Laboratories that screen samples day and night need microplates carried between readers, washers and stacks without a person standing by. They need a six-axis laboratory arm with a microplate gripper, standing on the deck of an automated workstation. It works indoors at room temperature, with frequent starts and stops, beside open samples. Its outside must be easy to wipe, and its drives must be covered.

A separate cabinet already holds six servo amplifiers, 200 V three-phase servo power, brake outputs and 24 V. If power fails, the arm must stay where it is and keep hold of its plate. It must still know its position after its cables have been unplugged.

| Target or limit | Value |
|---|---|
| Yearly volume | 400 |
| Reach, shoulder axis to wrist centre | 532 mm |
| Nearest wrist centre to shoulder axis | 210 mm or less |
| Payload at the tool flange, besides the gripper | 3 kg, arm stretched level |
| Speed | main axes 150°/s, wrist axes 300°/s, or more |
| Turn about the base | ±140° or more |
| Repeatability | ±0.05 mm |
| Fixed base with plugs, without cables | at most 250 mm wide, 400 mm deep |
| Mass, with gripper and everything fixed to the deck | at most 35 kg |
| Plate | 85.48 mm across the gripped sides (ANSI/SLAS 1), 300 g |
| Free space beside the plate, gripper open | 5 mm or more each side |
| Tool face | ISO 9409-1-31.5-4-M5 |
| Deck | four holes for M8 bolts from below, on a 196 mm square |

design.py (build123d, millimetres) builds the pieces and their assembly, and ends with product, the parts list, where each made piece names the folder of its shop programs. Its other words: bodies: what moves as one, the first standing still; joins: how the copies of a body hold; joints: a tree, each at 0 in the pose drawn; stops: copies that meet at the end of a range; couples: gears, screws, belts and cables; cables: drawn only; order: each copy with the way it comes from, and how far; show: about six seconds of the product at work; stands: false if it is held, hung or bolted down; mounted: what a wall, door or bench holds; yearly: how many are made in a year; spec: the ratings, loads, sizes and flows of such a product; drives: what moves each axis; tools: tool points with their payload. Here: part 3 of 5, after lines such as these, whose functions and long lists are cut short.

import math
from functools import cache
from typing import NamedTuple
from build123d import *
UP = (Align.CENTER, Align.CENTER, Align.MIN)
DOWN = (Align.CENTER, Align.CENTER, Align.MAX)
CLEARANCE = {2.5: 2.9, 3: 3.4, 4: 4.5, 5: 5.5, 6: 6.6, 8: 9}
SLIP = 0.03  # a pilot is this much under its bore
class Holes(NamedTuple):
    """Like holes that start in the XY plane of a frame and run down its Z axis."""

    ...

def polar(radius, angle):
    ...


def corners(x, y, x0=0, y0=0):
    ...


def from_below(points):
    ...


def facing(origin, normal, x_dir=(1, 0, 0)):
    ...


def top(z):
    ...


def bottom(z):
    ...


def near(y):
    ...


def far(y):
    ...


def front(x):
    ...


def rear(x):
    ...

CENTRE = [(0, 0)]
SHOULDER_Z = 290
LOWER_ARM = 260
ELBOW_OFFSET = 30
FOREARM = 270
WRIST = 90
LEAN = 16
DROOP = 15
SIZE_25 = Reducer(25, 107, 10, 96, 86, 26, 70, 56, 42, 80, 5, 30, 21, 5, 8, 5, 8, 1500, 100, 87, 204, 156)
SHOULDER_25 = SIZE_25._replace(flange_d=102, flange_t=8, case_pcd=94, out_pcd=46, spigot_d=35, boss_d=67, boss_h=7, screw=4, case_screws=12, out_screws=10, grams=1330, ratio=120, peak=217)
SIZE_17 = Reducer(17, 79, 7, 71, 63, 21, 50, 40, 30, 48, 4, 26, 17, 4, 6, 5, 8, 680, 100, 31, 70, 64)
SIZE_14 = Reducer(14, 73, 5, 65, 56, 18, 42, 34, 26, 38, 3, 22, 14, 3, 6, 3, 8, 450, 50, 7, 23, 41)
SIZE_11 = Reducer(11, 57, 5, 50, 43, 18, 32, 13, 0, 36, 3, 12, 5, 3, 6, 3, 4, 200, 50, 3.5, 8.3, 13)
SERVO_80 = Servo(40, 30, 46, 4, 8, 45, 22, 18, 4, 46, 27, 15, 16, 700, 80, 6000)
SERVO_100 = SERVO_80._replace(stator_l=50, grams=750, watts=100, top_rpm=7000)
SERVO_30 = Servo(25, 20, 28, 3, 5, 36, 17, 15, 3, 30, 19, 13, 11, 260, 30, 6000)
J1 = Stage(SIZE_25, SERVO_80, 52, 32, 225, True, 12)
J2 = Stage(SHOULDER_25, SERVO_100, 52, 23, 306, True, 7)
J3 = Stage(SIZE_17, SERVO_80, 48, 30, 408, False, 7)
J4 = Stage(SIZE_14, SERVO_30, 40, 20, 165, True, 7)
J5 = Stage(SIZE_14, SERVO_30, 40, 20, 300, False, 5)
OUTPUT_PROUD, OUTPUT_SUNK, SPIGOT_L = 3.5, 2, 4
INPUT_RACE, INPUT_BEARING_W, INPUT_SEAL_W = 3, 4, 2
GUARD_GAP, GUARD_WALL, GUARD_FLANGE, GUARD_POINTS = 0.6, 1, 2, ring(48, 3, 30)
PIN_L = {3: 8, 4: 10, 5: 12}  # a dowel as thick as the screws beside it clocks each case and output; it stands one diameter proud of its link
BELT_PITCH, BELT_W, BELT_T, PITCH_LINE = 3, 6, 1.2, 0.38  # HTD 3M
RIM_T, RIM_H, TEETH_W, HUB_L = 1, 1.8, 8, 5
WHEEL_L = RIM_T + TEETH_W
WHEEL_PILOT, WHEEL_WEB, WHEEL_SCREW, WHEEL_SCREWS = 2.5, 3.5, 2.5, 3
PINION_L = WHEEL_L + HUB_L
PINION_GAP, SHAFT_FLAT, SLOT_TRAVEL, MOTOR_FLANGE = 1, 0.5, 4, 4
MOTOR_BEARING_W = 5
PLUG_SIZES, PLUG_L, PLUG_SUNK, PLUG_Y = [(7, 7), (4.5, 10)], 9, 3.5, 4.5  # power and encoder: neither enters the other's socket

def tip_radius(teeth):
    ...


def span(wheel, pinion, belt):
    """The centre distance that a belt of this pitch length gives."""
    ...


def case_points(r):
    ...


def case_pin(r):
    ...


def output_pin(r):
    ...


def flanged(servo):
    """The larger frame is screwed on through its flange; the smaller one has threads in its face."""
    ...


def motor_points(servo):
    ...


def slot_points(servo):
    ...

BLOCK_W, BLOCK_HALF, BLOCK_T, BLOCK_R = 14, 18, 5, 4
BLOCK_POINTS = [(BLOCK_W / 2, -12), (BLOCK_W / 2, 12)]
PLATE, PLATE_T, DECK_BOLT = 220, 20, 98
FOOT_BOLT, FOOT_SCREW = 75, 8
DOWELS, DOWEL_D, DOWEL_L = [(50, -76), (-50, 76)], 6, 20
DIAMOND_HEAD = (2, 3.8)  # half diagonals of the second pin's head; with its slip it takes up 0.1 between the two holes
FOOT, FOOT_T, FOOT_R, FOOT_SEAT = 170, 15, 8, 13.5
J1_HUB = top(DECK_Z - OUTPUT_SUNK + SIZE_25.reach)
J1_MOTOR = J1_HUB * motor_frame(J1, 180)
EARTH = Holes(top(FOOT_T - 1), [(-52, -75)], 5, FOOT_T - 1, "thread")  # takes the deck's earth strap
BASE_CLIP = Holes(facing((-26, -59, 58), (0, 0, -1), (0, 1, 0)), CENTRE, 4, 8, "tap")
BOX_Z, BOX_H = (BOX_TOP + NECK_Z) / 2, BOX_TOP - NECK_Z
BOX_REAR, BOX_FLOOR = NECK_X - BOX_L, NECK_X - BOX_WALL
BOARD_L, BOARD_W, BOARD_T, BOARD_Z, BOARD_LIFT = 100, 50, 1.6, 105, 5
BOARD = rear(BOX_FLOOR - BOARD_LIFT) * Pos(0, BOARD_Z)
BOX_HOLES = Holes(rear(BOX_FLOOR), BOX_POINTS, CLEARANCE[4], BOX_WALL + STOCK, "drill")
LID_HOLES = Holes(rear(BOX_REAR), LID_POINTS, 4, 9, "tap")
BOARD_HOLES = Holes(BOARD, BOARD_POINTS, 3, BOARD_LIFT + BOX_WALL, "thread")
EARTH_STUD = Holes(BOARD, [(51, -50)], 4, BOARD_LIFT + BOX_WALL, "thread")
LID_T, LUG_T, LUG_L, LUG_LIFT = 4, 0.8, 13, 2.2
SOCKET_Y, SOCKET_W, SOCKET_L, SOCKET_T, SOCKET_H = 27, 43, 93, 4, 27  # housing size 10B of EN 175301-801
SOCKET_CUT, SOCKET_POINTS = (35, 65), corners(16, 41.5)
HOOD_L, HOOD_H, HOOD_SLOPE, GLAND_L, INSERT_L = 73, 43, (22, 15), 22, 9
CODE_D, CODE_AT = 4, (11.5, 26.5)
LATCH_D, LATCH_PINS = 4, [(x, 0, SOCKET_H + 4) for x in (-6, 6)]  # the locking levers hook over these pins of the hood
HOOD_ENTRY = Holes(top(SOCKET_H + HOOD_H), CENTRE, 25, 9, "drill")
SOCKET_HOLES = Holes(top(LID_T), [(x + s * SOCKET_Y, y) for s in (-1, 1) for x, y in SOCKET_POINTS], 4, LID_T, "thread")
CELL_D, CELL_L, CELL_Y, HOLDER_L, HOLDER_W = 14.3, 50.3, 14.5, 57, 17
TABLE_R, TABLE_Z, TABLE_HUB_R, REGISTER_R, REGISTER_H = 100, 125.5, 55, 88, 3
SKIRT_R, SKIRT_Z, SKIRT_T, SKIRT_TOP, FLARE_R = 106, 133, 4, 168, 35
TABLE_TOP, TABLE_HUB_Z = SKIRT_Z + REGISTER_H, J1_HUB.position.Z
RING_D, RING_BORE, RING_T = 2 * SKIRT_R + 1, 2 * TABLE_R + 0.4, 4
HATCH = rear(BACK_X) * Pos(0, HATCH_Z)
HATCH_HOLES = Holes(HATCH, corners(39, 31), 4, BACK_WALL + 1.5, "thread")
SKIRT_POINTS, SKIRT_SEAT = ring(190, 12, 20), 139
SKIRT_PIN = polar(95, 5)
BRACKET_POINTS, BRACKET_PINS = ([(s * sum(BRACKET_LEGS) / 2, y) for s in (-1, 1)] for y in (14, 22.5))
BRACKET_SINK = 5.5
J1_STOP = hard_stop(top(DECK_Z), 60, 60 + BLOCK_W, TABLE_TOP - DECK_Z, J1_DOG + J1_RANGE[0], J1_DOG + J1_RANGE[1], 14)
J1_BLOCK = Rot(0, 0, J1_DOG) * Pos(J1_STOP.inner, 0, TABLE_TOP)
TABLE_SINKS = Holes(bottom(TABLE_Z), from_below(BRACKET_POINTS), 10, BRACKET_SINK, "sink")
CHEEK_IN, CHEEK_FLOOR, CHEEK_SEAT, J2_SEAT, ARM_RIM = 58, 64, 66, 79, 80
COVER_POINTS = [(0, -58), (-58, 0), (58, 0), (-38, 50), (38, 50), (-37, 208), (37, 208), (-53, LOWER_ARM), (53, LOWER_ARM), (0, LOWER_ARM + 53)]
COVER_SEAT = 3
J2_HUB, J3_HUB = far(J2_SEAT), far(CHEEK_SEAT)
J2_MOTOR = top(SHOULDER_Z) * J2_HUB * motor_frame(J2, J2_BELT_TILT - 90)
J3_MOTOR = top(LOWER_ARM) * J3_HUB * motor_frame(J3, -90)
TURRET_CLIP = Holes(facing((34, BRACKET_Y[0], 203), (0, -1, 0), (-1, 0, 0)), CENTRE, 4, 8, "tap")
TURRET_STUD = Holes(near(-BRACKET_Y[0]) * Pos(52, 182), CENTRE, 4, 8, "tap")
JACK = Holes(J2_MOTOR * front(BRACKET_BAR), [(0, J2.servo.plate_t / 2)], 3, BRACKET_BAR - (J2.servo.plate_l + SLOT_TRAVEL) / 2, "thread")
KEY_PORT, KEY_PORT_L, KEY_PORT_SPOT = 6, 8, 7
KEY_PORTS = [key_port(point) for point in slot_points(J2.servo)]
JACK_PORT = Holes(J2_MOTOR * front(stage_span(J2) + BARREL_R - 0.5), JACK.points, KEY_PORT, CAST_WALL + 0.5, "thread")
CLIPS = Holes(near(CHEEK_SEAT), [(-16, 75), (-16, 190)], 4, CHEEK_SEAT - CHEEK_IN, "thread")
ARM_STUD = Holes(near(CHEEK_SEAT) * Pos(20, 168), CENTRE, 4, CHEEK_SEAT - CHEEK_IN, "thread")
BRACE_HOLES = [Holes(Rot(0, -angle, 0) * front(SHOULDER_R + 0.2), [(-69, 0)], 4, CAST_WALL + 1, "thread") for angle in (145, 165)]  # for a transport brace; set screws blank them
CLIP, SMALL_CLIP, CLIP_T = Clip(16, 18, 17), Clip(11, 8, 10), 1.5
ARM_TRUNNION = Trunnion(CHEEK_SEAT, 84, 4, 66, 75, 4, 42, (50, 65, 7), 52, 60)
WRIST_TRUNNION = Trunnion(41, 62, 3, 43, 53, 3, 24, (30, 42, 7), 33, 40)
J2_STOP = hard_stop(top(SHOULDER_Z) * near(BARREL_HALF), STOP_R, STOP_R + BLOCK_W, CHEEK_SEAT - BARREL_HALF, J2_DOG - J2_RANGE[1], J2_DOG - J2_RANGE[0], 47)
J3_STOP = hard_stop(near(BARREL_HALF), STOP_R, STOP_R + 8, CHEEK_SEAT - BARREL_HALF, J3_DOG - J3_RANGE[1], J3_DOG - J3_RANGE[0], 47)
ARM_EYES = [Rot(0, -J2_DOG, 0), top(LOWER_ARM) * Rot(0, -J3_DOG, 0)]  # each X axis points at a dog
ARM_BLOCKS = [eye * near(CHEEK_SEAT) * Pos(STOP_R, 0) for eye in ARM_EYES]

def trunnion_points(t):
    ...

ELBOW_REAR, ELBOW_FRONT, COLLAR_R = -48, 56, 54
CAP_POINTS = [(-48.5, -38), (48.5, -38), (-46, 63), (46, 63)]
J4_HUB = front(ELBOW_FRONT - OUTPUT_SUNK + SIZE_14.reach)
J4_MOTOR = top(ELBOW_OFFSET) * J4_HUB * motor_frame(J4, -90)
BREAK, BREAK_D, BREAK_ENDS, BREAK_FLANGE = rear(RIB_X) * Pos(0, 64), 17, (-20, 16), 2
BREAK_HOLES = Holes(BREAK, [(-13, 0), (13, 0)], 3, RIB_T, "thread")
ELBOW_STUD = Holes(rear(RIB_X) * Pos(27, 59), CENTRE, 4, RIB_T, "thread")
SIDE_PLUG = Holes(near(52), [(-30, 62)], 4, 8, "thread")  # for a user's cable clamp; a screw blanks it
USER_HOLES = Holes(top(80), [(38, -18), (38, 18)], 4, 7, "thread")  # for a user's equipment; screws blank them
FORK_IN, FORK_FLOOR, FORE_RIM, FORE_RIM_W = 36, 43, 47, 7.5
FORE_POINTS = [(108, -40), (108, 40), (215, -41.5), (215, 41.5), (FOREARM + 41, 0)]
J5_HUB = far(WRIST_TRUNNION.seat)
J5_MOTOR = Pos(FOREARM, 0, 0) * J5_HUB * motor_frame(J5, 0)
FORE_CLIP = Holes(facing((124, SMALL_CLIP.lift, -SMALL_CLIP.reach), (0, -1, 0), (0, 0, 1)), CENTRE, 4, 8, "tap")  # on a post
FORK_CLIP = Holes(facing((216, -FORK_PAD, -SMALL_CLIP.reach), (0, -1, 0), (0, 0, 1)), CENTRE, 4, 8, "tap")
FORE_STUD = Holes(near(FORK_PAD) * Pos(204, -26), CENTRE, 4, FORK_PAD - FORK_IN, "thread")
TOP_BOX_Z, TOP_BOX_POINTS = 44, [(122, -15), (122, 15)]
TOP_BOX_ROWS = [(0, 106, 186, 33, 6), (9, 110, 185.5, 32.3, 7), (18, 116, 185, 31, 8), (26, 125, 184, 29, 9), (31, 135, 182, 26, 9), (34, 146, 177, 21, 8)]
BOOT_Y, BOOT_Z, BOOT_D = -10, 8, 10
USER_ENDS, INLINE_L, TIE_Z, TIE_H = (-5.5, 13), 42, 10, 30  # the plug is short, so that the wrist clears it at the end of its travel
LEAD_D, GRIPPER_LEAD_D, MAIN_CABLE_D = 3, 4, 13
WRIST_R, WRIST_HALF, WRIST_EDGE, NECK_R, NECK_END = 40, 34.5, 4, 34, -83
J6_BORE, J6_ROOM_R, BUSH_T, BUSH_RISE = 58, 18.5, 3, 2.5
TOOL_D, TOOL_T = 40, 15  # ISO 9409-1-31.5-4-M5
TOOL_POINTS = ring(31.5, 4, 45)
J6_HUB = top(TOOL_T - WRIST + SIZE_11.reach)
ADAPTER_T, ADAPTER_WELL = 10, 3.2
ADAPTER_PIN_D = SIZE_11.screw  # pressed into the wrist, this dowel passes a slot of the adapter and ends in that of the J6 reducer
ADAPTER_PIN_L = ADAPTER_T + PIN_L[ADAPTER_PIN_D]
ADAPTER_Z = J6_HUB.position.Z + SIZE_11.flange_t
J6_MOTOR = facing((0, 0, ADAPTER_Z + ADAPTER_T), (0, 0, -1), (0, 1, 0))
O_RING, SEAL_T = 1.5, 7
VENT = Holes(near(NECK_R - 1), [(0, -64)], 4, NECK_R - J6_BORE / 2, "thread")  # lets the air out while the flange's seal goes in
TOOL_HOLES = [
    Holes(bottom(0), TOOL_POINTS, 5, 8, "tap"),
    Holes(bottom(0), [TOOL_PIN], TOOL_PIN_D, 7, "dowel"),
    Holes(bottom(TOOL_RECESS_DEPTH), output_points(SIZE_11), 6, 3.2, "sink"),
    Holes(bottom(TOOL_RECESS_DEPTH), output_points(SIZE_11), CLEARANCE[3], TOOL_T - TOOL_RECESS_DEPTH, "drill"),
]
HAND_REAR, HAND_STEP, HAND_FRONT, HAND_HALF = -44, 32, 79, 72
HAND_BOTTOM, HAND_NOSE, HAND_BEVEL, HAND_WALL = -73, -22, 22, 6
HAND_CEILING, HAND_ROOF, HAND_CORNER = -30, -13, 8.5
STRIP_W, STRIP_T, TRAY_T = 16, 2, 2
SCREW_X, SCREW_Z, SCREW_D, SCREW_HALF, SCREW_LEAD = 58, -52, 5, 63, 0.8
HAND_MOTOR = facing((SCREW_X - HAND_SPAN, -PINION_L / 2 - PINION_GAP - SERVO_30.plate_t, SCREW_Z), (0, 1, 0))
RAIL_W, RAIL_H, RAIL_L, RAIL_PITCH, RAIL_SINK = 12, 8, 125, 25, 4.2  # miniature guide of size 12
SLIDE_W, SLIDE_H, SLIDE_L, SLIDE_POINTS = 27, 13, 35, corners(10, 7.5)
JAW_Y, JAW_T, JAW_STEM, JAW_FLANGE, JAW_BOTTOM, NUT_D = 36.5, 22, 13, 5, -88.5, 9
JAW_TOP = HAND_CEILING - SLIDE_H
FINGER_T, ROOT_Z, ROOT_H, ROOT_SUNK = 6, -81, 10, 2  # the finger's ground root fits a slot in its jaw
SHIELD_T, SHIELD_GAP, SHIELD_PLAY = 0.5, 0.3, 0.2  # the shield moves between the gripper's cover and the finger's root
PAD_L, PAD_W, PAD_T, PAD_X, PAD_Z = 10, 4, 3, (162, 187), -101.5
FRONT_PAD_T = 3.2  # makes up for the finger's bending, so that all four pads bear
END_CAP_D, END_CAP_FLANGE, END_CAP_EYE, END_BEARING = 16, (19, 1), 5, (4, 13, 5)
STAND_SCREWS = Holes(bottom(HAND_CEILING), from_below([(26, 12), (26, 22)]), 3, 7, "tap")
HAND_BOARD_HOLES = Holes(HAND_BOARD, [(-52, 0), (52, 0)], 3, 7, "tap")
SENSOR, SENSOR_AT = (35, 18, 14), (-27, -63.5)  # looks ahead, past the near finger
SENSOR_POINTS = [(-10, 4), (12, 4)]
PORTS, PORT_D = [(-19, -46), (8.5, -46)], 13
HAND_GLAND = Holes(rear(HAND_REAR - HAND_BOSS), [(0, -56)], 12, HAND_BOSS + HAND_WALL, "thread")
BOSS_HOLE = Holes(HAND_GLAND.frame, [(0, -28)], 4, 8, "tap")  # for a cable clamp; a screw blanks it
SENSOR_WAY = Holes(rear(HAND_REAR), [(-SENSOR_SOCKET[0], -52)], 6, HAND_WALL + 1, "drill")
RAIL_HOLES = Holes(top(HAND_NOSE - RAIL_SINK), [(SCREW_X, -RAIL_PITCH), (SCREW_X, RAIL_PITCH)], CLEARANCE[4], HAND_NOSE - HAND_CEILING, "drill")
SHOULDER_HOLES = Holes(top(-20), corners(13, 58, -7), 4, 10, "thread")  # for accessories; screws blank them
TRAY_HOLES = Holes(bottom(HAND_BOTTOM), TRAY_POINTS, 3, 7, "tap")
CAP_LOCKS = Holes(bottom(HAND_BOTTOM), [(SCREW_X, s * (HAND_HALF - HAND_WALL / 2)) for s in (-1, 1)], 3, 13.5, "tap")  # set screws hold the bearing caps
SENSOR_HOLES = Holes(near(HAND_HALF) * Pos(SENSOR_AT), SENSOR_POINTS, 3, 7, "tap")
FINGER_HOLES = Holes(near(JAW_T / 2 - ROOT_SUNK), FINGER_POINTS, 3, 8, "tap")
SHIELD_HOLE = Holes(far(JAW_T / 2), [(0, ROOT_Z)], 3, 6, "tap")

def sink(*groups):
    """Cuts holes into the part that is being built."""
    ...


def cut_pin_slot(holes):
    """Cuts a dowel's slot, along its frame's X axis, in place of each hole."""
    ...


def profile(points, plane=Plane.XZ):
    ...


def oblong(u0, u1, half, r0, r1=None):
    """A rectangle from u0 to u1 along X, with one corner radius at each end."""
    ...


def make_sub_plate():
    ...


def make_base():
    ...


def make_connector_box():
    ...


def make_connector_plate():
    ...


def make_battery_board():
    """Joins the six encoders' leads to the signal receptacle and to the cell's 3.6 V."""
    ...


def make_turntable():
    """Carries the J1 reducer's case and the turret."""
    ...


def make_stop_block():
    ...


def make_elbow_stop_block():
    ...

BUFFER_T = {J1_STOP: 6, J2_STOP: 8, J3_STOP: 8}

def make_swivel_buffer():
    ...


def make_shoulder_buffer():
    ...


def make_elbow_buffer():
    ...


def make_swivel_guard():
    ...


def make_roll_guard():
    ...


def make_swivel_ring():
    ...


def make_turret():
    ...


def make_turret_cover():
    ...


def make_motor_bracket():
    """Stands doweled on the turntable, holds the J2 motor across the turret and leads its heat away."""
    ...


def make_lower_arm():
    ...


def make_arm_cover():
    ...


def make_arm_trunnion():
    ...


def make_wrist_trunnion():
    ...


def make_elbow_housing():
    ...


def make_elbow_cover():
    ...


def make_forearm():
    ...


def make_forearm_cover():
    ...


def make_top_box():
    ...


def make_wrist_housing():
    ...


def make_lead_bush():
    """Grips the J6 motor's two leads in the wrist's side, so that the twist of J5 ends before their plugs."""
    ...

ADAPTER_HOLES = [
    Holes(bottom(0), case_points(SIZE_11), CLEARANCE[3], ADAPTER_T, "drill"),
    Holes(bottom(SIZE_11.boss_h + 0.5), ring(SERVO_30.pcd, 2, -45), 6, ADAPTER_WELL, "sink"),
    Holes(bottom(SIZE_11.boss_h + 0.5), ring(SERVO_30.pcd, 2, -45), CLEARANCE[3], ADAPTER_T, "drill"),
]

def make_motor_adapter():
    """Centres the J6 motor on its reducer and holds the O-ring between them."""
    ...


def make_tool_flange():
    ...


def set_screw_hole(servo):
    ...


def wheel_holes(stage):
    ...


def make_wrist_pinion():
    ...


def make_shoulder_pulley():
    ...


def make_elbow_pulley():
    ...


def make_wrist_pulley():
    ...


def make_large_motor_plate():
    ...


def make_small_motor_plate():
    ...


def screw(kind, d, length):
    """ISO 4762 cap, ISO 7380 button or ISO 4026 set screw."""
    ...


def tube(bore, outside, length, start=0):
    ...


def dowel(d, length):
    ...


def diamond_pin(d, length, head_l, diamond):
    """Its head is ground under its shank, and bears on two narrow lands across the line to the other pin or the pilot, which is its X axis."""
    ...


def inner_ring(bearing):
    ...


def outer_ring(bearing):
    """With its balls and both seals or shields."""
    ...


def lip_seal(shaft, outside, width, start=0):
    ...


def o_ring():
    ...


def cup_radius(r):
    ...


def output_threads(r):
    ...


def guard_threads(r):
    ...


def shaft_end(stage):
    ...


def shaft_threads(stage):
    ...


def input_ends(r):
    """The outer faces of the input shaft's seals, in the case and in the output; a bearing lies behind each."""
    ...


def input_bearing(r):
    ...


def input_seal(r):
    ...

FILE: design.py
@cache
def circular_spline(r):
    """The reducer's case."""
    shell, boss, teeth, eye = (r.body_d - SLIP) / 2, (r.boss_d - SLIP) / 2, cup_radius(r) + 0.1, r.shaft_d / 2 + INPUT_RACE
    back, nose, race = r.flange_t + r.boss_h, OUTPUT_PROUD - r.reach, r.body_d / 2 - 3
    with BuildPart() as case:
        revolve(profile([
            (race, nose), (shell - 0.5, nose), (shell, nose + 0.5), (shell, 0), (r.flange_d / 2, 0), (r.flange_d / 2, r.flange_t), (boss, r.flange_t), (boss, back - 0.5), (boss - 0.5, back),
            (eye, back), (eye, 2), (teeth, 2), (teeth, -5.5), (race, -5.5),
        ]), axis=Axis.Z)
        sink(Holes(top(r.flange_t), case_points(r), CLEARANCE[r.screw], r.flange_t, "drill"))
        cut_pin_slot(Holes(top(r.flange_t), [case_pin(r)], r.screw, r.flange_t, "mill"))
        if r is SIZE_25:
            sink(guard_threads(r))
    return case.part


@cache
def flexspline(r):
    """The output flange with its spigot and its thin toothed cup; where no shaft passes, its floor is closed and keeps the grease in."""
    cup, face, floor = cup_radius(r), -r.reach, 2 * r.out_screw + 1 - r.reach
    eye, race, spigot, end = r.shaft_d / 2 + 0.5, r.shaft_d / 2 + INPUT_RACE, (r.spigot_d - SLIP) / 2, -r.reach - SPIGOT_L
    hub = [(race, floor), (race, face + 1), (eye, face + 1), (eye, end), (spigot - 0.5, end), (spigot, end + 0.5), (spigot, face)] if r.spigot_d else [(0, floor), (0, face)]
    with BuildPart() as output:
        revolve(profile([*hub, (r.out_d / 2 - 0.5, face), (r.out_d / 2, face + 0.5), (r.out_d / 2, face + 12), (cup, face + 12), (cup, 1.5), (cup - 0.6, 1.5), (cup - 0.6, floor)]), axis=Axis.Z)
        sink(output_threads(r))
        cut_pin_slot(Holes(bottom(face), [output_pin(r)], r.out_screw, r.out_screw + 1, "mill"))
    return output.part


def roller_bearing(r):
    return tube(r.out_d + 0.06, r.body_d - 6, 5.5, OUTPUT_PROUD + 3 - r.reach)


def output_seal(r):
    return lip_seal(r.out_d, r.body_d - 6, 3, OUTPUT_PROUD - r.reach)


@cache
def wave_generator(r, stage=None):
    """The two-lobed cam on its hollow shaft; without a belt stage it sits on the motor's shaft."""
    end = shaft_end(stage).position.Z if stage else r.flange_t + r.boss_h
    ends = (end, r.flange_t + r.boss_h - 0.3) if stage and stage.inboard else (0.5 - r.reach if stage else -8, end)
    with BuildPart() as cam:
        with BuildSketch(Plane.XY.offset(-5)):
            Ellipse(cup_radius(r) - 0.7, cup_radius(r) - 1.3)
        extrude(amount=6)
        with Locations(top(ends[0])):
            Cylinder(r.shaft_d / 2, ends[1] - ends[0], align=UP)
        with BuildSketch(Plane.XY.offset(ends[0])):
            Circle(r.bore / 2 if stage else (r.bore + SLIP) / 2)
            if not stage:
                split(bisect_by=Plane.XZ.offset(SHAFT_FLAT - (r.bore + SLIP) / 2))
        extrude(amount=ends[1] - ends[0], mode=Mode.SUBTRACT)
        if stage:
            sink(shaft_threads(stage))
    return cam.part


# The motors
def frame_section(m):
    with BuildSketch() as section:
        Rectangle(m.side, m.side)
        chamfer(section.vertices(), m.side / 8)
    return section.sketch


def screw_channels(m, start, length):
    if flanged(m):
        sink(Holes(top(start), motor_points(m), 8.4, length, "drill"))


def motor_threads(m):
    return Holes(top(0), motor_points(m), m.screw, 6, "drill")


def plug_places(m):
    return [facing((PLUG_SUNK - m.side / 2, y, -m.stator_l - m.brake_l / 2), (-1, 0, 0), (0, 1, 0)) for y in (-PLUG_Y, PLUG_Y)]


def bearing_levels(m):
    return [-3 - MOTOR_BEARING_W, 1 - m.stator_l]


def motor_bearing(m):
    return tube(m.shaft_d + 0.06, m.bearing_d, MOTOR_BEARING_W)


@cache
def stator(m):
    with BuildPart() as frame:
        extrude(frame_section(m), amount=-m.stator_l)
        screw_channels(m, -MOTOR_FLANGE, m.stator_l)
        with BuildSketch():
            RectangleRounded(m.side, m.side, m.side / 10)
        extrude(amount=-MOTOR_FLANGE if flanged(m) else -1)
        Cylinder(m.pilot_d / 2, 2.5, align=UP)
        sink(Holes(top(3), CENTRE, m.shaft_d + 0.06, m.stator_l + 3, "drill"), Holes(top(-8), CENTRE, m.side / 2 + 0.6, m.stator_l - 14, "drill"))
        sink(*[Holes(top(z + MOTOR_BEARING_W), CENTRE, m.bearing_d, MOTOR_BEARING_W, "drill") for z in bearing_levels(m)])
        sink(Holes(top(0), motor_points(m), CLEARANCE[4], MOTOR_FLANGE, "drill") if flanged(m) else motor_threads(m))
    return frame.part


@cache
def rotor(m, tail=True):
    """The shaft with its magnets, and on its tail the brake's and the encoder's disc."""
    out, back = m.plate_t + PINION_GAP + PINION_L, m.stator_l + m.brake_l
    with BuildPart() as shaft:
        with Locations(top(out)):
            Cylinder(m.shaft_d / 2, out + (back + 6 if tail else m.stator_l - 1), align=DOWN)
        discs = [(-8.1, m.side / 4, m.stator_l - 14.2)] + [(-m.stator_l - 2, m.side / 3.2, 1.5), (-back - 4, m.side / 3, 0.8)] * tail
        for z, radius, length in discs:
            with Locations(top(z)):
                Cylinder(radius, length, align=DOWN)
        with Locations((m.shaft_d / 2 - SHAFT_FLAT, 0, 1.5 + PINION_GAP)):
            Box(2, m.shaft_d, out, align=(Align.MIN, Align.CENTER, Align.MIN), mode=Mode.SUBTRACT)
    return shaft.part


@cache
def brake(m):
    with BuildPart() as housing:
        extrude(top(-m.stator_l) * frame_section(m), amount=-m.brake_l)
        screw_channels(m, -m.stator_l, m.brake_l)
        sink(Holes(top(-m.stator_l), CENTRE, m.side / 1.6 + 1, 3.7, "drill"), Holes(top(-m.stator_l), CENTRE, m.shaft_d + 1, m.brake_l, "drill"))
        for place, size in zip(plug_places(m), PLUG_SIZES):
            with Locations(place):
                Box(*size, PLUG_L, align=UP, mode=Mode.SUBTRACT)
    return housing.part


@cache
def encoder(m):
    back = top(-m.stator_l - m.brake_l)
    with BuildPart() as cap:
        with Locations(back):
            Cylinder(0.45 * m.side, m.encoder_l, align=DOWN)
        fillet(cap.edges().sort_by(Axis.Z)[0], 2)
        sink(Holes(back, CENTRE, 0.45 * 2 * m.side - 3, 8, "drill"))
    return cap.part


@cache
def motor_plug(width, length):
    with BuildPart() as plug:
        Box(width + 0.04, length + 0.04, PLUG_L, align=UP)
        chamfer(plug.edges().group_by(Axis.Z)[0], 0.5)
    return plug.part


@cache
def belt(wheel_teeth, pinion_teeth, length):
    """Its pinion's axis is the origin; the teeth that lie in the pulleys' grooves aren't drawn."""
    c, r0, r1 = span(wheel_teeth, pinion_teeth, length), tip_radius(pinion_teeth), tip_radius(wheel_teeth)
    lean = math.asin((r1 - r0) / c)
    with BuildPart() as part:
        with BuildSketch():
            for back, mode in ((BELT_T, Mode.ADD), (0.02, Mode.SUBTRACT)):
                a, b = ((x - (r + back) * math.sin(lean), (r + back) * math.cos(lean)) for x, r in ((0, r0), (c, r1)))
                with BuildLine():
                    Line(a, b)
                    ThreePointArc(b, (c + r1 + back, 0), (b[0], -b[1]))
                    Line((b[0], -b[1]), (a[0], -a[1]))
                    ThreePointArc((a[0], -a[1]), (-r0 - back, 0), a)
                make_face(mode=mode)
        extrude(amount=BELT_W / 2, both=True)
    return part.part


@cache
def cable_clip(c):
    """Its screw hole is the origin."""
    knee = Vector(c.reach, c.lift) + Vector(polar(c.bore / 2 + 0.5, 235))
    with BuildPart() as clip:
        with BuildSketch(Plane.XZ):
            with Locations((c.reach, c.lift)):
                Circle(c.bore / 2 + 1)
            Polygon((-5, 0), (6.5, 0), (knee.X + 1, knee.Y - 0.3), (knee.X - 0.6, knee.Y + 0.6), (5.5, CLIP_T), (-5, CLIP_T), align=None)
            with Locations((c.reach, c.lift)):
                Circle(c.bore / 2, mode=Mode.SUBTRACT)
        extrude(amount=5, both=True)
        sink(Holes(top(CLIP_T), CENTRE, CLEARANCE[4], CLIP_T, "drill"))
    return clip.part


def harness_connector():
    """A mated pair whose flange stands on z = 0."""
    (end, back), r = BREAK_ENDS, BREAK_D / 2
    with BuildPart() as pair:
        revolve(profile([(0, end), (r - 2, end), (r, end + 5), (r, back - 5), (r - 2, back), (0, back)]), axis=Axis.Z)
        extrude(oblong(-17, 17, r + 1, 5), amount=BREAK_FLANGE)
        sink(Holes(top(BREAK_FLANGE), BREAK_HOLES.points, CLEARANCE[3], BREAK_FLANGE, "drill"))
    return pair.part


def receptacle(code):
    """code, 1 or -1, is the corner in which its coding pin stands."""
    with BuildPart() as housing:
        with BuildSketch():
            RectangleRounded(SOCKET_W, SOCKET_L, 4)
        extrude(amount=SOCKET_T)
        with BuildSketch():
            RectangleRounded(SOCKET_W, HOOD_L, 6)
        extrude(amount=SOCKET_H)
        Box(27, 57, LID_T + INSERT_L, align=DOWN)
        with Locations(*[(0, s * (HOOD_L / 2 + 2), SOCKET_H - 12) for s in (-1, 1)]):  # locking levers
            Box(22, 4, 26, align=UP)
        with Locations(*[(0, s * (HOOD_L / 2 + 6), SOCKET_H + 10) for s in (-1, 1)]):
            Cylinder(3.5, 22, rotation=(0, 90, 0))
        with Locations(*LATCH_PINS):
            Cylinder(LATCH_D / 2 + SLIP, SOCKET_L, rotation=(90, 0, 0), mode=Mode.SUBTRACT)
        with Locations(top(SOCKET_H)):
            Box(31, 61, 8, align=DOWN, mode=Mode.SUBTRACT)
        with Locations((code * CODE_AT[0], CODE_AT[1], SOCKET_H - 8)):
            Cylinder(CODE_D / 2, 7, align=UP)
        sink(Holes(top(SOCKET_T), SOCKET_POINTS, CLEARANCE[4], SOCKET_T, "drill"))
    return housing.part


def hood(code):
    run, drop = HOOD_SLOPE
    half, high = HOOD_L / 2, SOCKET_H + HOOD_H
    with BuildPart() as plug:
        with BuildSketch(Plane.XY.offset(SOCKET_H)):
            RectangleRounded(SOCKET_W, HOOD_L, 6)
        extrude(amount=HOOD_H)
        side_view = [(-half, SOCKET_H), (half, SOCKET_H), (half, high - run), (half - drop, high), (drop - half, high), (-half, high - run)]
        extrude(profile(side_view, Plane.YZ), amount=SOCKET_W, both=True, mode=Mode.INTERSECT)
        with Locations(top(SOCKET_H)):
            Box(30.8, 60.8, 7.5, align=DOWN)
        with Locations(*LATCH_PINS):
            Cylinder(LATCH_D / 2, HOOD_L + 8, rotation=(90, 0, 0))
        sink(Holes(bottom(SOCKET_H - 7.5), [(code * CODE_AT[0], -CODE_AT[1])], CODE_D + 0.4, 7.5, "drill"), HOOD_ENTRY)
    return plug.part


def hood_clamp():
    """A gland whose saddle two screws draw onto the cable."""
    with BuildPart() as clamp:
        with BuildSketch():
            RegularPolygon(15, 6)
        extrude(amount=6)
        Cylinder(11, GLAND_L, align=UP)
        Cylinder(HOOD_ENTRY.d / 2, HOOD_ENTRY.depth - 2, align=DOWN)
        with Locations(top(GLAND_L)):
            Box(10, 38, 9, align=DOWN)
        with Locations(*[(0, y, GLAND_L - 4.5) for y in (-14.5, 14.5)]):
            Cylinder(3.5, 16, rotation=(0, 90, 0))
    return clamp.part


@cache
def earth_lug(d):
    """Its eye, for a screw of this size, is the origin."""
    with BuildPart() as lug:
        with BuildSketch():
            Circle(d)
            Rectangle(4, LUG_L, align=(Align.CENTER, Align.MIN))
            Circle(CLEARANCE[d] / 2, mode=Mode.SUBTRACT)
        extrude(amount=LUG_T)
        with Locations((0, LUG_L - 3, LUG_LIFT)):
            Cylinder(1.9, 6, rotation=(90, 0, 0))
    return lug.part


def cell_holder():
    with BuildPart() as holder:
        Box(HOLDER_L, HOLDER_W, 12, align=UP)
        with Locations((0, 0, 1 + CELL_D / 2)):
            Cylinder(CELL_D / 2, CELL_L, rotation=(0, 90, 0), mode=Mode.SUBTRACT)
            Box(CELL_L, CELL_D - 0.8, CELL_D, align=UP, mode=Mode.SUBTRACT)
    return holder.part


def cell():
    with BuildPart() as part:
        Cylinder(CELL_D / 2, CELL_L - 1.2, align=UP)
        Cylinder(2.5, CELL_L, align=UP)
    return part.part


def user_connector():
    """Its groove sits in the top box's wall, and its square flange stands on the forearm and keeps it from turning."""
    back, r = USER_ENDS[0], BOOT_D / 2
    with BuildPart() as connector:
        revolve(profile([(0, back), (7, back), (7, -3.2), (r, -3.2), (r, 0.2), (7, 0.2), (7, 6), (r, 7), (r, USER_ENDS[1]), (0, USER_ENDS[1])]), axis=Axis.Z)
        with BuildSketch(Plane.XY.offset(0.2)):
            RectangleRounded(2 * BOOT_Z, 2 * BOOT_Z, 2)
        extrude(amount=2)
    return connector.part


def cable_tie():
    """Holds the top of the gripper cable's loop to the plug, whose axis is the origin."""
    with BuildPart() as tie:
        with BuildSketch():
            for band, mode in ((1, Mode.ADD), (0, Mode.SUBTRACT)):
                low, high = BOOT_D / 2 + band, GRIPPER_LEAD_D / 2 + 0.3 + band
                with BuildLine():
                    ThreePointArc((-low, 0), (0, -low), (low, 0))
                    Line((low, 0), (high, TIE_H))
                    ThreePointArc((high, TIE_H), (0, TIE_H + high), (-high, TIE_H))
                    Line((-high, TIE_H), (-low, 0))
                make_face(mode=mode)
        extrude(amount=1.25, both=True)
    return tie.part


def inline_connector():
    with BuildPart() as connector:
        revolve(profile([(0, 0), (3.5, 0), (5.5, 10), (5.5, 16), (7, 16), (7, 26), (5.5, 26), (5.5, INLINE_L - 10), (3.5, INLINE_L), (0, INLINE_L)]), axis=Axis.Z)
    return connector.part


def gland():
    with BuildPart() as part:
        revolve(profile([(2.5, -8), (6, -8), (6, 5.5), (8.35, 5.5), (8.35, 16.5), (6, 22), (2.5, 22)]), axis=Axis.Z)
        with BuildSketch():
            RegularPolygon(7.5, 6, major_radius=False)
            Circle(2.5, mode=Mode.SUBTRACT)
        extrude(amount=3.5)
    return part.part


def port_plug():
    r, barb, end = PORT_D / 2, -HAND_WALL - 0.2, -HAND_WALL - 2.5
    with BuildPart() as plug:
        revolve(profile([(0, 0.8), (r + 0.75, 0.8), (r + 0.75, 0), (r, 0), (r, barb), (r + 0.35, barb - 0.3), (r - 0.4, end), (r - 1, end), (r - 1, -0.4), (0, -0.4)]), axis=Axis.Z)
    return plug.part


def grommet():
    """Grips the sensor's lead in the gripper's rear wall."""
    bore, r = LEAD_D / 2, SENSOR_WAY.d / 2
    with BuildPart() as sleeve:
        revolve(profile([(bore, 5), (r - 0.5, 5), (r + 1.5, 1), (r + 1.5, 0), (r, 0), (r, -HAND_WALL), (r + 0.7, -HAND_WALL), (r - 0.5, -HAND_WALL - 2), (bore, -HAND_WALL - 2)]), axis=Axis.Z)
    return sleeve.part


def sensor():
    with BuildPart() as body:
        Box(*SENSOR, align=UP)
        fillet(body.edges().filter_by(Axis.Z), 2.5)
        with Locations((SENSOR[0] / 2, 0, SENSOR[2] / 2)):
            Cylinder(5, 2, rotation=(0, 90, 0))
        sink(Holes(top(SENSOR[2]), SENSOR_POINTS, CLEARANCE[3], SENSOR[2], "drill"))
    return body.part


RAIL_THREADS = Holes(top(0), [(0, k * RAIL_PITCH) for k in range(-2, 3)], 4, RAIL_H, "drill")
SLIDE_THREADS = Holes(bottom(-SLIDE_H), from_below(SLIDE_POINTS), 3, 3.5, "drill")


def rail_section(play=0):
    w, waist = RAIL_W / 2 + play, RAIL_W / 2 - 1 + play
    half = [(w, 0), (w, -4.5 + play), (waist, -5.5), (w, -6.5 - play), (w, -RAIL_H - play)]
    return profile([*half, *[(-x, z) for x, z in reversed(half)]])


def guide_rail():
    with BuildPart() as rail:
        extrude(rail_section(), amount=RAIL_L / 2, both=True)
        sink(RAIL_THREADS)
    return rail.part


def carriage():
    with BuildPart() as block:
        with Locations(top(-3)):
            Box(SLIDE_W, SLIDE_L, SLIDE_H - 3, align=DOWN)
        extrude(rail_section(0.03), amount=SLIDE_L, both=True, mode=Mode.SUBTRACT)
        sink(SLIDE_THREADS)
    return block.part


def lead_screw():
    with BuildPart() as spindle:
        Cylinder((END_BEARING[0] - SLIP / 3) / 2, 2 * SCREW_HALF)
        Cylinder(SCREW_D / 2, 2 * (SCREW_HALF - END_BEARING[2]) - 0.1)
        with Locations((SCREW_D / 2 - SHAFT_FLAT, 0, 4)):
            Box(2, SCREW_D, 16, align=(Align.MIN, Align.CENTER, Align.CENTER), mode=Mode.SUBTRACT)
    return spindle.part


# ---------------------------------------------------------------- where the links stand
BASE = top(PLATE_T)
SHOULDER = BASE * top(SHOULDER_Z)
ARM = SHOULDER * Rot(0, -LEAN, 0)
ARM_TOP = ARM * top(LOWER_ARM)
ELBOW = ARM_TOP * Rot(0, LEAN + DROOP, 0)
FORE = ELBOW * top(ELBOW_OFFSET)
FORE_END = FORE * Pos(FOREARM, 0, 0)
BEND = FORE_END * Rot(0, -DROOP, 0)
TOOL = BEND * top(-WRIST)

# J1 to J6 in turn: each reducer's case, output and input, and each motor
STAGES = [J1, J2, J3, J4, J5]
CASES = [BASE * J1_HUB, ARM * J2_HUB, ARM_TOP * J3_HUB, FORE * J4_HUB, FORE_END * J5_HUB, BEND * J6_HUB]
OUTPUTS = [CASES[0], SHOULDER * J2_HUB, ELBOW * J3_HUB, CASES[3], BEND * J5_HUB, CASES[5]]
INPUTS = [CASES[0], OUTPUTS[1], *CASES[2:]]
MOTORS = [BASE * J1_MOTOR, BASE * J2_MOTOR, ARM * J3_MOTOR, ELBOW * J4_MOTOR, FORE * J5_MOTOR, BEND * J6_MOTOR]
REDUCERS = [stage.reducer for stage in STAGES] + [SIZE_11]
SERVOS = [stage.servo for stage in STAGES] + [SERVO_30]
WHEELS = [hub * shaft_end(stage) * top(-WHEEL_PILOT) for hub, stage in zip(INPUTS, STAGES)]
PINIONS = [motor * top(stage.servo.plate_t + PINION_GAP) * (top(0) if stage.inboard else bottom(PINION_L)) for motor, stage in zip(MOTORS, STAGES)]
BELTS = [Plane((place * top(RIM_T + TEETH_W / 2)).position, x_dir=Plane(motor).x_dir, z_dir=Plane(motor).z_dir).location for place, motor in zip(PINIONS, MOTORS)]
PLUGS = [[motor * place for place in plug_places(servo)] for motor, servo in zip(MOTORS, SERVOS)]
INPUT_ENDS = [[hub * end for hub, end in zip((case, output), input_ends(r)[:2 if r.spigot_d else 1])] for case, output, r in zip(CASES, OUTPUTS, REDUCERS)]
GUARDS = [CASES[k] * top(REDUCERS[k].flange_t + REDUCERS[k].boss_h) for k in (0, 3)]
TRUNNIONS = [*[(ARM * eye, ARM_TRUNNION) for eye in ARM_EYES], (FORE_END, WRIST_TRUNNION)]
SUPPORTS = [place * near(t.bearing_y - t.bearing[2]) for place, t in TRUNNIONS]
STOPS = [(BASE, J1_STOP), (BASE, J2_STOP), (ELBOW, J3_STOP)]
BUFFERS = [
    [link * stop.frame * top(-stop.depth) * place for place in (Rot(0, 0, stop.ends[0]) * bottom(BUFFER_T[stop]), Rot(0, 0, stop.ends[1]))]
    for link, stop in STOPS
]
BLOCKS = [BASE * J1_BLOCK, *[ARM * block for block in ARM_BLOCKS]]
CLIP_PLACES = [BASE * BASE_CLIP.frame, BASE * TURRET_CLIP.frame, *[ARM * CLIPS.frame * Pos(p) for p in CLIPS.points]]
SMALL_CLIP_PLACES = [FORE * holes.frame for holes in (FORE_CLIP, FORK_CLIP)]
DIAMOND = BASE * Pos(*DOWELS[1], -DOWEL_L / 2) * Rot(0, 0, math.degrees(math.atan2(*DOWELS[1][::-1])))
# Each link's earth stud, and the directions of the lugs under its screw: the one that comes from the base, and the one that goes on
STUDS = [
    (BASE * BOARD * Pos(EARTH_STUD.points[0]), (90, 180)),
    (BASE * TURRET_STUD.frame, (180, 120)),
    (ARM * ARM_STUD.frame, (270, 90)),
    (ELBOW * ELBOW_STUD.frame, (300, 240)),
    (FORE * FORE_STUD.frame, (165,)),
]
LUGS = [[stud * top(n * LUG_T) * Rot(0, 0, angle - 90) for n, angle in enumerate(angles)] for stud, angles in STUDS]
DECK_WASHER, WASHER = BASE * EARTH.frame * Pos(EARTH.points[0]), (5.3, 10, 1)
DECK_LUG = DECK_WASHER * top(WASHER[2]) * Rot(0, 0, 150)
BUSH = BEND * near(22)
LID = BASE * rear(BOX_REAR) * Pos(0, BOX_Z)
SOCKETS = [LID * Pos(y, 0, LID_T) for y in (SOCKET_Y, -SOCKET_Y)]  # power, then signals
HOLDER = BASE * BOARD * Pos(0, CELL_Y, BOARD_T)
ARM_COVERS = [ARM * near(ARM_RIM), ARM * far(ARM_RIM)]
FORE_COVERS = [FORE * near(FORE_RIM), FORE * Rot(180, 0, 0) * near(FORE_RIM)]
CAP = ELBOW * rear(ELBOW_REAR)
TOP_BOX = FORE * top(TOP_BOX_Z)
BOOT = TOP_BOX * front(TOP_BOX_ROWS[0][2]) * Pos(BOOT_Y, BOOT_Z)
INLINE = facing((104, -98, 474), (-0.8, 0.1, -0.6), (0.6, 0, -0.8))  # hangs on the gripper's cable
ADAPTER = BEND * top(ADAPTER_Z)
SPINDLE = TOOL * facing((SCREW_X, 0, SCREW_Z), (0, -1, 0))
GRIP_MOTOR = TOOL * HAND_MOTOR
GRIP_PINION = GRIP_MOTOR * top(SERVO_30.plate_t + PINION_GAP)
GRIP_WHEEL = SPINDLE * top(PINION_L / 2 - WHEEL_L - RIM_T)
JAWS = [TOOL * Pos(SCREW_X, -JAW_Y, 0), TOOL * Pos(SCREW_X, JAW_Y, 0) * Rot(0, 0, 180)]
FINGER_IN = JAW_Y + JAW_T / 2 - ROOT_SUNK
FINGERS = [TOOL * near(FINGER_IN), TOOL * near(-FINGER_IN - FINGER_T)]
PADS, FRONT_PADS = ([finger * Pos(x, PAD_Z, z) for finger, z in zip(FINGERS, (-t, FINGER_T))] for x, t in zip(PAD_X, (PAD_T, FRONT_PAD_T)))
JAW_BUFFERS = [jaw * side(JAW_T / 2) * Pos(0, HAND_BOTTOM) for jaw in JAWS for side in (near, far)]  # they end level with the cover's underside, clear of the shields
END_CAPS = [TOOL * Pos(SCREW_X, 0, SCREW_Z) * side(HAND_HALF) for side in (near, far)]

END_BEARINGS = [cap * top(SCREW_HALF - HAND_HALF - END_BEARING[2]) for cap in END_CAPS]
GLAND, GROMMET = (TOOL * holes.frame * Pos(holes.points[0]) for holes in (HAND_GLAND, SENSOR_WAY))


class Screws(NamedTuple):
    kind: str
    d: float
    length: float
    body: str
    places: list


def on(frame, points, grip=0):
    return [frame * Pos(x, y, grip) for x, y in points]


def into(link, holes, grip):
    return on(link * holes.frame, holes.points, grip)


def set_screw_at(pulley, servo, body):
    return Screws("Set", 3, 4, body, on(pulley * front(servo.shaft_d / 2 - SHAFT_FLAT), set_screw_hole(servo).points, 4))


LINKS = ["base", "turret", "lower arm", "elbow", "forearm", "wrist", "hand"]
CASE_LINKS = ["turret", "lower arm", "lower arm", "forearm", "forearm", "wrist"]
OUTPUT_LINKS = ["base", "turret", "elbow", "elbow", "wrist", "hand"]
MOTOR_LINKS = LINKS[:6]

SCREWS = {
    "foot": Screws("Cap", FOOT_SCREW, 25, "base", on(BASE, corners(FOOT_BOLT, FOOT_BOLT), FOOT_SEAT)),
    "earth": Screws("Cap", 5, 12, "base", into(BASE, EARTH, WASHER[2] + LUG_T)),
    "box": Screws("Cap", 4, 12, "base", into(BASE, BOX_HOLES, 0)),
    "lid": Screws("Cap", 4, 10, "base", into(BASE, LID_HOLES, LID_T)),
    "sockets": Screws("Cap", 4, 8, "base", into(LID, SOCKET_HOLES, SOCKET_T)),
    "board": Screws("Cap", 3, 8, "base", into(BASE, BOARD_HOLES, BOARD_T)),
    "base clip": Screws("Cap", 4, 8, "base", into(BASE, BASE_CLIP, CLIP_T)),
    "turret clip": Screws("Cap", 4, 8, "turret", into(BASE, TURRET_CLIP, CLIP_T)),
    "key ports": Screws("Set", KEY_PORT, KEY_PORT_L, "turret", [BASE * port.frame for port in KEY_PORTS]),
    "skirt": Screws("Cap", 4, 12, "turret", on(BASE, SKIRT_POINTS, SKIRT_SEAT)),
    "bracket": Screws("Cap", 5, 16, "turret", into(BASE, TABLE_SINKS, -BRACKET_SINK)),
    "jack": Screws("Cap", 3, 12, "turret", on(MOTORS[1] * front(J2.servo.plate_l / 2), JACK.points, 12)),
    "jack port": Screws("Set", KEY_PORT, KEY_PORT_L, "turret", into(BASE, JACK_PORT, -0.3)),
    "guard": Screws("Button", 3, 6, "turret", on(GUARDS[0], GUARD_POINTS, GUARD_FLANGE)),
    "hatch": Screws("Cap", 4, 10, "turret", into(BASE, HATCH_HOLES, COVER_SEAT)),
    "clips": Screws("Cap", 4, 8, "lower arm", into(ARM, CLIPS, CLIP_T)),
    "brace": Screws("Set", 4, 5, "lower arm", [place for holes in BRACE_HOLES for place in into(ARM, holes, -0.4)]),
    "harness connector": Screws("Cap", 3, 8, "elbow", into(ELBOW, BREAK_HOLES, BREAK_FLANGE)),
    "small clips": Screws("Cap", 4, 8, "forearm", [place * top(CLIP_T) for place in SMALL_CLIP_PLACES]),
    "near arm cover": Screws("Cap", 4, 10, "lower arm", on(ARM_COVERS[0], COVER_POINTS, COVER_SEAT)),
    "far arm cover": Screws("Cap", 4, 10, "lower arm", on(ARM_COVERS[1], COVER_POINTS, COVER_SEAT)),
    "elbow cover": Screws("Cap", 4, 10, "elbow", on(CAP, CAP_POINTS, COVER_SEAT)),
    "elbow side": Screws("Cap", 4, 6, "elbow", into(ELBOW, SIDE_PLUG, 0)),
    "elbow top": Screws("Cap", 4, 6, "elbow", into(ELBOW, USER_HOLES, 0)),
    "near forearm cover": Screws("Cap", 3, 8, "forearm", on(FORE_COVERS[0], FORE_POINTS, COVER_SEAT)),
    "far forearm cover": Screws("Cap", 3, 8, "forearm", on(FORE_COVERS[1], FORE_POINTS, COVER_SEAT)),
    "top box": Screws("Cap", 3, 8, "forearm", on(TOP_BOX, TOP_BOX_POINTS, COVER_SEAT)),
    "vent": Screws("Button", 4, 4, "wrist", into(BEND, VENT, 0)),
    "J4 case": Screws("Cap", 3, 12, "forearm", on(CASES[3] * bottom(0), case_points(SIZE_14))),
    "J6 case": Screws("Cap", 3, 20, "wrist", on(CASES[5] * bottom(0), case_points(SIZE_11))),
    "J6 output": Screws("Cap", 3, 10, "hand", into(TOOL, TOOL_HOLES[2], -TOOL_HOLES[2].depth)),
    "J6 motor": Screws("Cap", 3, 8, "wrist", into(ADAPTER, ADAPTER_HOLES[2], -ADAPTER_WELL)),
    "tool": Screws("Cap", 5, 20, "hand", on(TOOL * bottom(HAND_ROOF), TOOL_POINTS)),
    "rail": Screws("Cap", 4, 10, "hand", into(TOOL, RAIL_HOLES, 0)),
    "gripper shoulders": Screws("Cap", 4, 8, "hand", into(TOOL, SHOULDER_HOLES, 0)),
    "gripper cover": Screws("Button", 3, 8, "hand", into(TOOL, TRAY_HOLES, TRAY_T)),
    "stand": Screws("Cap", 3, 8, "hand", into(TOOL, STAND_SCREWS, SERVO_30.plate_t)),
    "gripper board": Screws("Cap", 3, 8, "hand", into(TOOL, HAND_BOARD_HOLES, BOARD_T)),
    "gripper boss": Screws("Cap", 4, 6, "hand", into(TOOL, BOSS_HOLE, 0)),
    "gripper motor": Screws("Button", 3, 8, "hand", on(GRIP_MOTOR, motor_points(SERVO_30), SERVO_30.plate_t)),
    "sensor": Screws("Cap", 3, 20, "hand", into(TOOL, SENSOR_HOLES, SENSOR[2])),
    "caps": Screws("Set", 3, 12, "hand", on(TOOL * bottom(SCREW_Z - (END_CAP_D - SLIP) / 2 - 12), CAP_LOCKS.points)),
    "gripper pinion": set_screw_at(GRIP_PINION, SERVO_30, "gripper rotor"),
    "gripper wheel": set_screw_at(GRIP_WHEEL, SERVO_30, "spindle"),
}
for jaw, side in zip(JAWS, ("near", "far")):
    SCREWS[f"{side} jaw"] = Screws("Cap", 3, 8, f"{side} jaw", on(jaw * bottom(JAW_TOP - JAW_FLANGE), SLIDE_THREADS.points))
    SCREWS[f"{side} finger"] = Screws("Cap", 3, 12, f"{side} jaw", into(jaw, FINGER_HOLES, FINGER_T))
    SCREWS[f"{side} shield"] = Screws("Button", 3, 6, f"{side} jaw", into(jaw, SHIELD_HOLE, SHIELD_T))
for link, lugs in zip(LINKS, LUGS):
    SCREWS[f"{link} stud"] = Screws("Cap", 4, 8, link, [lugs[-1] * top(LUG_T)])
for axis, link, block in zip(("J1", "J2", "J3"), CASE_LINKS, BLOCKS):
    SCREWS[f"{axis} stop"] = Screws("Cap", 5, 12, link, on(block, BLOCK_POINTS, BLOCK_T))
for (place, t), axis, link in zip(TRUNNIONS, ("J2", "J3", "J5"), ("lower arm", "lower arm", "forearm")):
    SCREWS[f"{axis} trunnion"] = Screws("Cap", t.screw, 4 * t.screw - 4, link, on(place * near(t.seat), trunnion_points(t), t.flange_t))
for k, (stage, case_l, output_l, plate_l) in enumerate(zip(STAGES, (20, 16, 14, None, 10), (20, 16, 16, 12, 10), (12, 12, 12, 8, 8))):
    axis, r, m = f"J{k + 1}", stage.reducer, stage.servo
    if case_l:
        SCREWS[f"{axis} case"] = Screws("Cap", r.screw, case_l, CASE_LINKS[k], on(CASES[k], case_points(r), r.flange_t))
    SCREWS[f"{axis} output"] = Screws("Cap", r.out_screw, output_l, OUTPUT_LINKS[k], into(OUTPUTS[k], output_threads(r), stage.wall))
    SCREWS[f"{axis} wheel"] = Screws("Cap", WHEEL_SCREW, 8, f"{axis} input", into(WHEELS[k], wheel_holes(stage), 0))
    SCREWS[f"{axis} pinion"] = set_screw_at(PINIONS[k], m, f"{axis} rotor")
    plate_side = bottom(0) if stage in (J1, J4) else top(m.plate_t)
    SCREWS[f"{axis} plate"] = Screws("Cap", m.screw, plate_l, MOTOR_LINKS[k], on(MOTORS[k] * plate_side, slot_points(m)))
    if flanged(m):
        SCREWS[f"{axis} motor"] = Screws("Cap", 4, 8, MOTOR_LINKS[k], on(MOTORS[k] * bottom(-MOTOR_FLANGE), from_below(motor_points(m))))
    else:
        SCREWS[f"{axis} motor"] = Screws("Button", 3, 8, MOTOR_LINKS[k], on(MOTORS[k], motor_points(m), m.plate_t))


class Pin(NamedTuple):
    """A dowel that is pressed into its host; its Z axis points out of it."""

    d: float
    host: str
    body: str
    place: Location


CASE_HOSTS = ["Turntable-1", "Lower arm-1", "Lower arm-1", "Forearm-1", "Forearm-1"]
OUTPUT_HOSTS = ["Base-1", "Turret-1", "Elbow housing-1", "Elbow housing-1", "Wrist housing-1", "Tool flange-1"]
PINS = {f"bracket {n}": Pin(4, "Turntable-1", "turret", BASE * Pos(*point, TABLE_TOP)) for n, point in enumerate(BRACKET_PINS, 1)}
for k, r in enumerate(REDUCERS):
    PINS[f"J{k + 1} output"] = Pin(r.out_screw, OUTPUT_HOSTS[k], OUTPUT_LINKS[k], OUTPUTS[k] * Pos(*output_pin(r), -r.reach))
    if k < 5:
        seat = bottom(r.flange_t) if STAGES[k] is J4 else top(0)
        PINS[f"J{k + 1} case"] = Pin(r.screw, CASE_HOSTS[k], CASE_LINKS[k], CASES[k] * seat * Pos(case_pin(r)))


def pins_of(d):
    return [pin.place * top(d - PIN_L[d]) * dowel(d, PIN_L[d]) for pin in PINS.values() if pin.d == d]


def screws_of(*size):
    return [place * screw(*size) for group in SCREWS.values() if group[:3] == size for place in group.places]


if __name__ == "__main__":
    arm_cover_piece, forearm_cover_piece, wrist_pinion = make_arm_cover(), make_forearm_cover(), make_wrist_pinion()
    assembly = Compound(children=[
        Location() * make_sub_plate(),  # Sub-plate-1
        BASE * make_base(),  # Base-1
        BASE * make_connector_box(),  # Connector box-1
        LID * make_connector_plate(),  # Connector plate-1
        BASE * BOARD * make_battery_board(),  # Battery board-1
        HOLDER * cell_holder(),  # Cell holder-1
        HOLDER * front(-CELL_L / 2) * Pos(0, 1 + CELL_D / 2) * cell(),  # Cell-1
        SOCKETS[0] * receptacle(1),  # Receptacle-1
        SOCKETS[0] * hood(1),  # Hood-1
        SOCKETS[1] * receptacle(-1),  # Signal receptacle-1
        SOCKETS[1] * hood(-1),  # Signal hood-1
        *[place * top(SOCKET_H + HOOD_H) * hood_clamp() for place in SOCKETS],  # Hood clamp
        *[place * earth_lug(4) for lugs in LUGS for place in lugs],  # Earth lug
        DECK_WASHER * tube(*WASHER),  # Earth washer-1
        DECK_LUG * earth_lug(5),  # Deck earth lug-1
        BASE * Pos(*DOWELS[0], -DOWEL_L / 2) * dowel(DOWEL_D, DOWEL_L),  # Foot dowel-1
        DIAMOND * diamond_pin(DOWEL_D, DOWEL_L, DOWEL_L / 2, DIAMOND_HEAD),  # Diamond pin-1
        BASE * make_turntable(),  # Turntable-1
        BASE * Pos(*SKIRT_PIN, TABLE_Z + 1) * dowel(5, 10),  # Turret dowel-1
        BASE * top(SKIRT_Z - RING_T) * make_swivel_ring(),  # Swivel ring-1
        BASE * make_turret(),  # Turret-1
        BASE * HATCH * make_turret_cover(),  # Turret cover-1
        BASE * make_motor_bracket(),  # Motor bracket-1
        ARM * make_lower_arm(),  # Lower arm-1
        *[place * arm_cover_piece for place in ARM_COVERS],  # Arm cover
        *[place * cable_clip(CLIP) for place in CLIP_PLACES],  # Cable clip
        *[place * cable_clip(SMALL_CLIP) for place in SMALL_CLIP_PLACES],  # Small cable clip
        GUARDS[0] * make_swivel_guard(),  # Swivel guard-1
        GUARDS[1] * make_roll_guard(),  # Roll guard-1
        ELBOW * BREAK * harness_connector(),  # Harness connector-1
        BUSH * make_lead_bush(),  # Lead bush-1
        *[place * near(t.seat) * make_arm_trunnion() for place, t in TRUNNIONS[:2]],  # Arm trunnion
        *[place * inner_ring(ARM_TRUNNION.bearing) for place in SUPPORTS[:2]],  # Arm bearing inner ring
        *[place * outer_ring(ARM_TRUNNION.bearing) for place in SUPPORTS[:2]],  # Arm bearing outer ring
        *[place * make_stop_block() for place in BLOCKS[:2]],  # Stop block
        BLOCKS[2] * make_elbow_stop_block(),  # Elbow stop block-1
        *[place * make_swivel_buffer() for place in BUFFERS[0]],  # Swivel buffer
        *[place * make_shoulder_buffer() for place in BUFFERS[1]],  # Shoulder buffer
        *[place * make_elbow_buffer() for place in BUFFERS[2]],  # Elbow buffer
        ELBOW * make_elbow_housing(),  # Elbow housing-1
        CAP * make_elbow_cover(),  # Elbow cover-1
        FORE * make_forearm(),  # Forearm-1
        *[place * forearm_cover_piece for place in FORE_COVERS],  # Forearm cover
        TOP_BOX * make_top_box(),  # Top box-1
        BOOT * user_connector(),  # User connector-1
        BOOT * top(TIE_Z) * cable_tie(),  # Cable tie-1
        INLINE * inline_connector(),  # Inline connector-1
        FORE_END * near(WRIST_TRUNNION.seat) * make_wrist_trunnion(),  # Wrist trunnion-1
        SUPPORTS[2] * inner_ring(WRIST_TRUNNION.bearing),  # Wrist bearing inner ring-1
        SUPPORTS[2] * outer_ring(WRIST_TRUNNION.bearing),  # Wrist bearing outer ring-1
        BEND * make_wrist_housing(),  # Wrist housing-1
        ADAPTER * make_motor_adapter(),  # Motor adapter-1
        ADAPTER * Pos(*case_pin(SIZE_11), -ADAPTER_PIN_D) * dowel(ADAPTER_PIN_D, ADAPTER_PIN_L),  # Adapter dowel-1
        ADAPTER * top(1) * o_ring(),  # O-ring-1
        BEND * top(NECK_END) * lip_seal(TOOL_D, J6_BORE + 0.2, SEAL_T),  # Flange seal-1
        TOOL * make_tool_flange(),  # Tool flange-1
        CASES[0] * circular_spline(SIZE_25),  # Size 25 circular spline-1
        CASES[0] * roller_bearing(SIZE_25),  # Size 25 crossed roller bearing-1
        CASES[0] * output_seal(SIZE_25),  # Size 25 seal-1
        *[place * input_bearing(SIZE_25) for place in INPUT_ENDS[0]],  # Size 25 input bearing
        *[place * input_seal(SIZE_25) for place in INPUT_ENDS[0]],  # Size 25 input seal
        OUTPUTS[0] * flexspline(SIZE_25),  # Size 25 flexspline-1
        INPUTS[0] * wave_generator(SIZE_25, J1),  # Size 25 wave generator-1
        CASES[1] * circular_spline(SHOULDER_25),  # Size 25 shoulder circular spline-1
        CASES[1] * roller_bearing(SHOULDER_25),  # Size 25 shoulder crossed roller bearing-1
        CASES[1] * output_seal(SHOULDER_25),  # Size 25 shoulder seal-1
        *[place * input_bearing(SHOULDER_25) for place in INPUT_ENDS[1]],  # Size 25 shoulder input bearing
        *[place * input_seal(SHOULDER_25) for place in INPUT_ENDS[1]],  # Size 25 shoulder input seal
        OUTPUTS[1] * flexspline(SHOULDER_25),  # Size 25 shoulder flexspline-1
        INPUTS[1] * wave_generator(SHOULDER_25, J2),  # Size 25 shoulder wave generator-1
        CASES[2] * circular_spline(SIZE_17),  # Size 17 circular spline-1
        CASES[2] * roller_bearing(SIZE_17),  # Size 17 crossed roller bearing-1
        CASES[2] * output_seal(SIZE_17),  # Size 17 seal-1
        *[place * input_bearing(SIZE_17) for place in INPUT_ENDS[2]],  # Size 17 input bearing
        *[place * input_seal(SIZE_17) for place in INPUT_ENDS[2]],  # Size 17 input seal
        OUTPUTS[2] * flexspline(SIZE_17),  # Size 17 flexspline-1
        INPUTS[2] * wave_generator(SIZE_17, J3),  # Size 17 wave generator-1
        *[place * circular_spline(SIZE_14) for place in CASES[3:5]],  # Size 14 circular spline
        *[place * roller_bearing(SIZE_14) for place in CASES[3:5]],  # Size 14 crossed roller bearing
        *[place * output_seal(SIZE_14) for place in CASES[3:5]],  # Size 14 seal
        *[place * input_bearing(SIZE_14) for place in INPUT_ENDS[3] + INPUT_ENDS[4]],  # Size 14 input bearing
        *[place * input_seal(SIZE_14) for place in INPUT_ENDS[3] + INPUT_ENDS[4]],  # Size 14 input seal
        *[place * flexspline(SIZE_14) for place in OUTPUTS[3:5]],  # Size 14 flexspline
        INPUTS[3] * wave_generator(SIZE_14, J4),  # Roll wave generator-1
        INPUTS[4] * wave_generator(SIZE_14, J5),  # Bend wave generator-1
        CASES[5] * circular_spline(SIZE_11),  # Size 11 circular spline-1
        CASES[5] * roller_bearing(SIZE_11),  # Size 11 crossed roller bearing-1
        CASES[5] * output_seal(SIZE_11),  # Size 11 seal-1
        INPUT_ENDS[5][0] * input_bearing(SIZE_11),  # Size 11 input bearing-1
        INPUT_ENDS[5][0] * input_seal(SIZE_11),  # Size 11 input seal-1
        OUTPUTS[5] * flexspline(SIZE_11),  # Size 11 flexspline-1
        INPUTS[5] * wave_generator(SIZE_11),  # Size 11 wave generator-1
        *[place * stator(SERVO_80) for place in (MOTORS[0], MOTORS[2])],  # 80 W stator
        *[place * rotor(SERVO_80) for place in (MOTORS[0], MOTORS[2])],  # 80 W rotor
        *[place * top(z) * motor_bearing(SERVO_80) for place in (MOTORS[0], MOTORS[2]) for z in bearing_levels(SERVO_80)],  # 80 W bearing
        *[place * brake(SERVO_80) for place in (MOTORS[0], MOTORS[2])],  # 80 W brake
        *[place * encoder(SERVO_80) for place in (MOTORS[0], MOTORS[2])],  # 80 W encoder
        MOTORS[1] * stator(SERVO_100),  # 100 W stator-1
        MOTORS[1] * rotor(SERVO_100),  # 100 W rotor-1
        *[MOTORS[1] * top(z) * motor_bearing(SERVO_100) for z in bearing_levels(SERVO_100)],  # 100 W bearing
        MOTORS[1] * brake(SERVO_100),  # 100 W brake-1
        MOTORS[1] * encoder(SERVO_100),  # 100 W encoder-1
        *[place * stator(SERVO_30) for place in MOTORS[3:]],  # 30 W stator
        *[place * rotor(SERVO_30) for place in MOTORS[3:]],  # 30 W rotor
        *[place * top(z) * motor_bearing(SERVO_30) for place in MOTORS[3:] for z in bearing_levels(SERVO_30)],  # 30 W bearing
        *[place * brake(SERVO_30) for place in MOTORS[3:]],  # 30 W brake
        *[place * encoder(SERVO_30) for place in MOTORS[3:]],  # 30 W encoder
        *[places[0] * motor_plug(*PLUG_SIZES[0]) for places in PLUGS],  # Motor plug
        *[places[1] * motor_plug(*PLUG_SIZES[1]) for places in PLUGS],  # Encoder plug
        *[place * make_large_motor_plate() for place in MOTORS[:3]],  # Large motor plate
        *[place * make_small_motor_plate() for place in MOTORS[3:5]],  # Small motor plate
        *[place * make_shoulder_pulley() for place in WHEELS[:2]],  # Shoulder pulley
        WHEELS[2] * make_elbow_pulley(),  # Elbow pulley-1
        *[place * make_wrist_pulley() for place in WHEELS[3:]],  # Wrist pulley
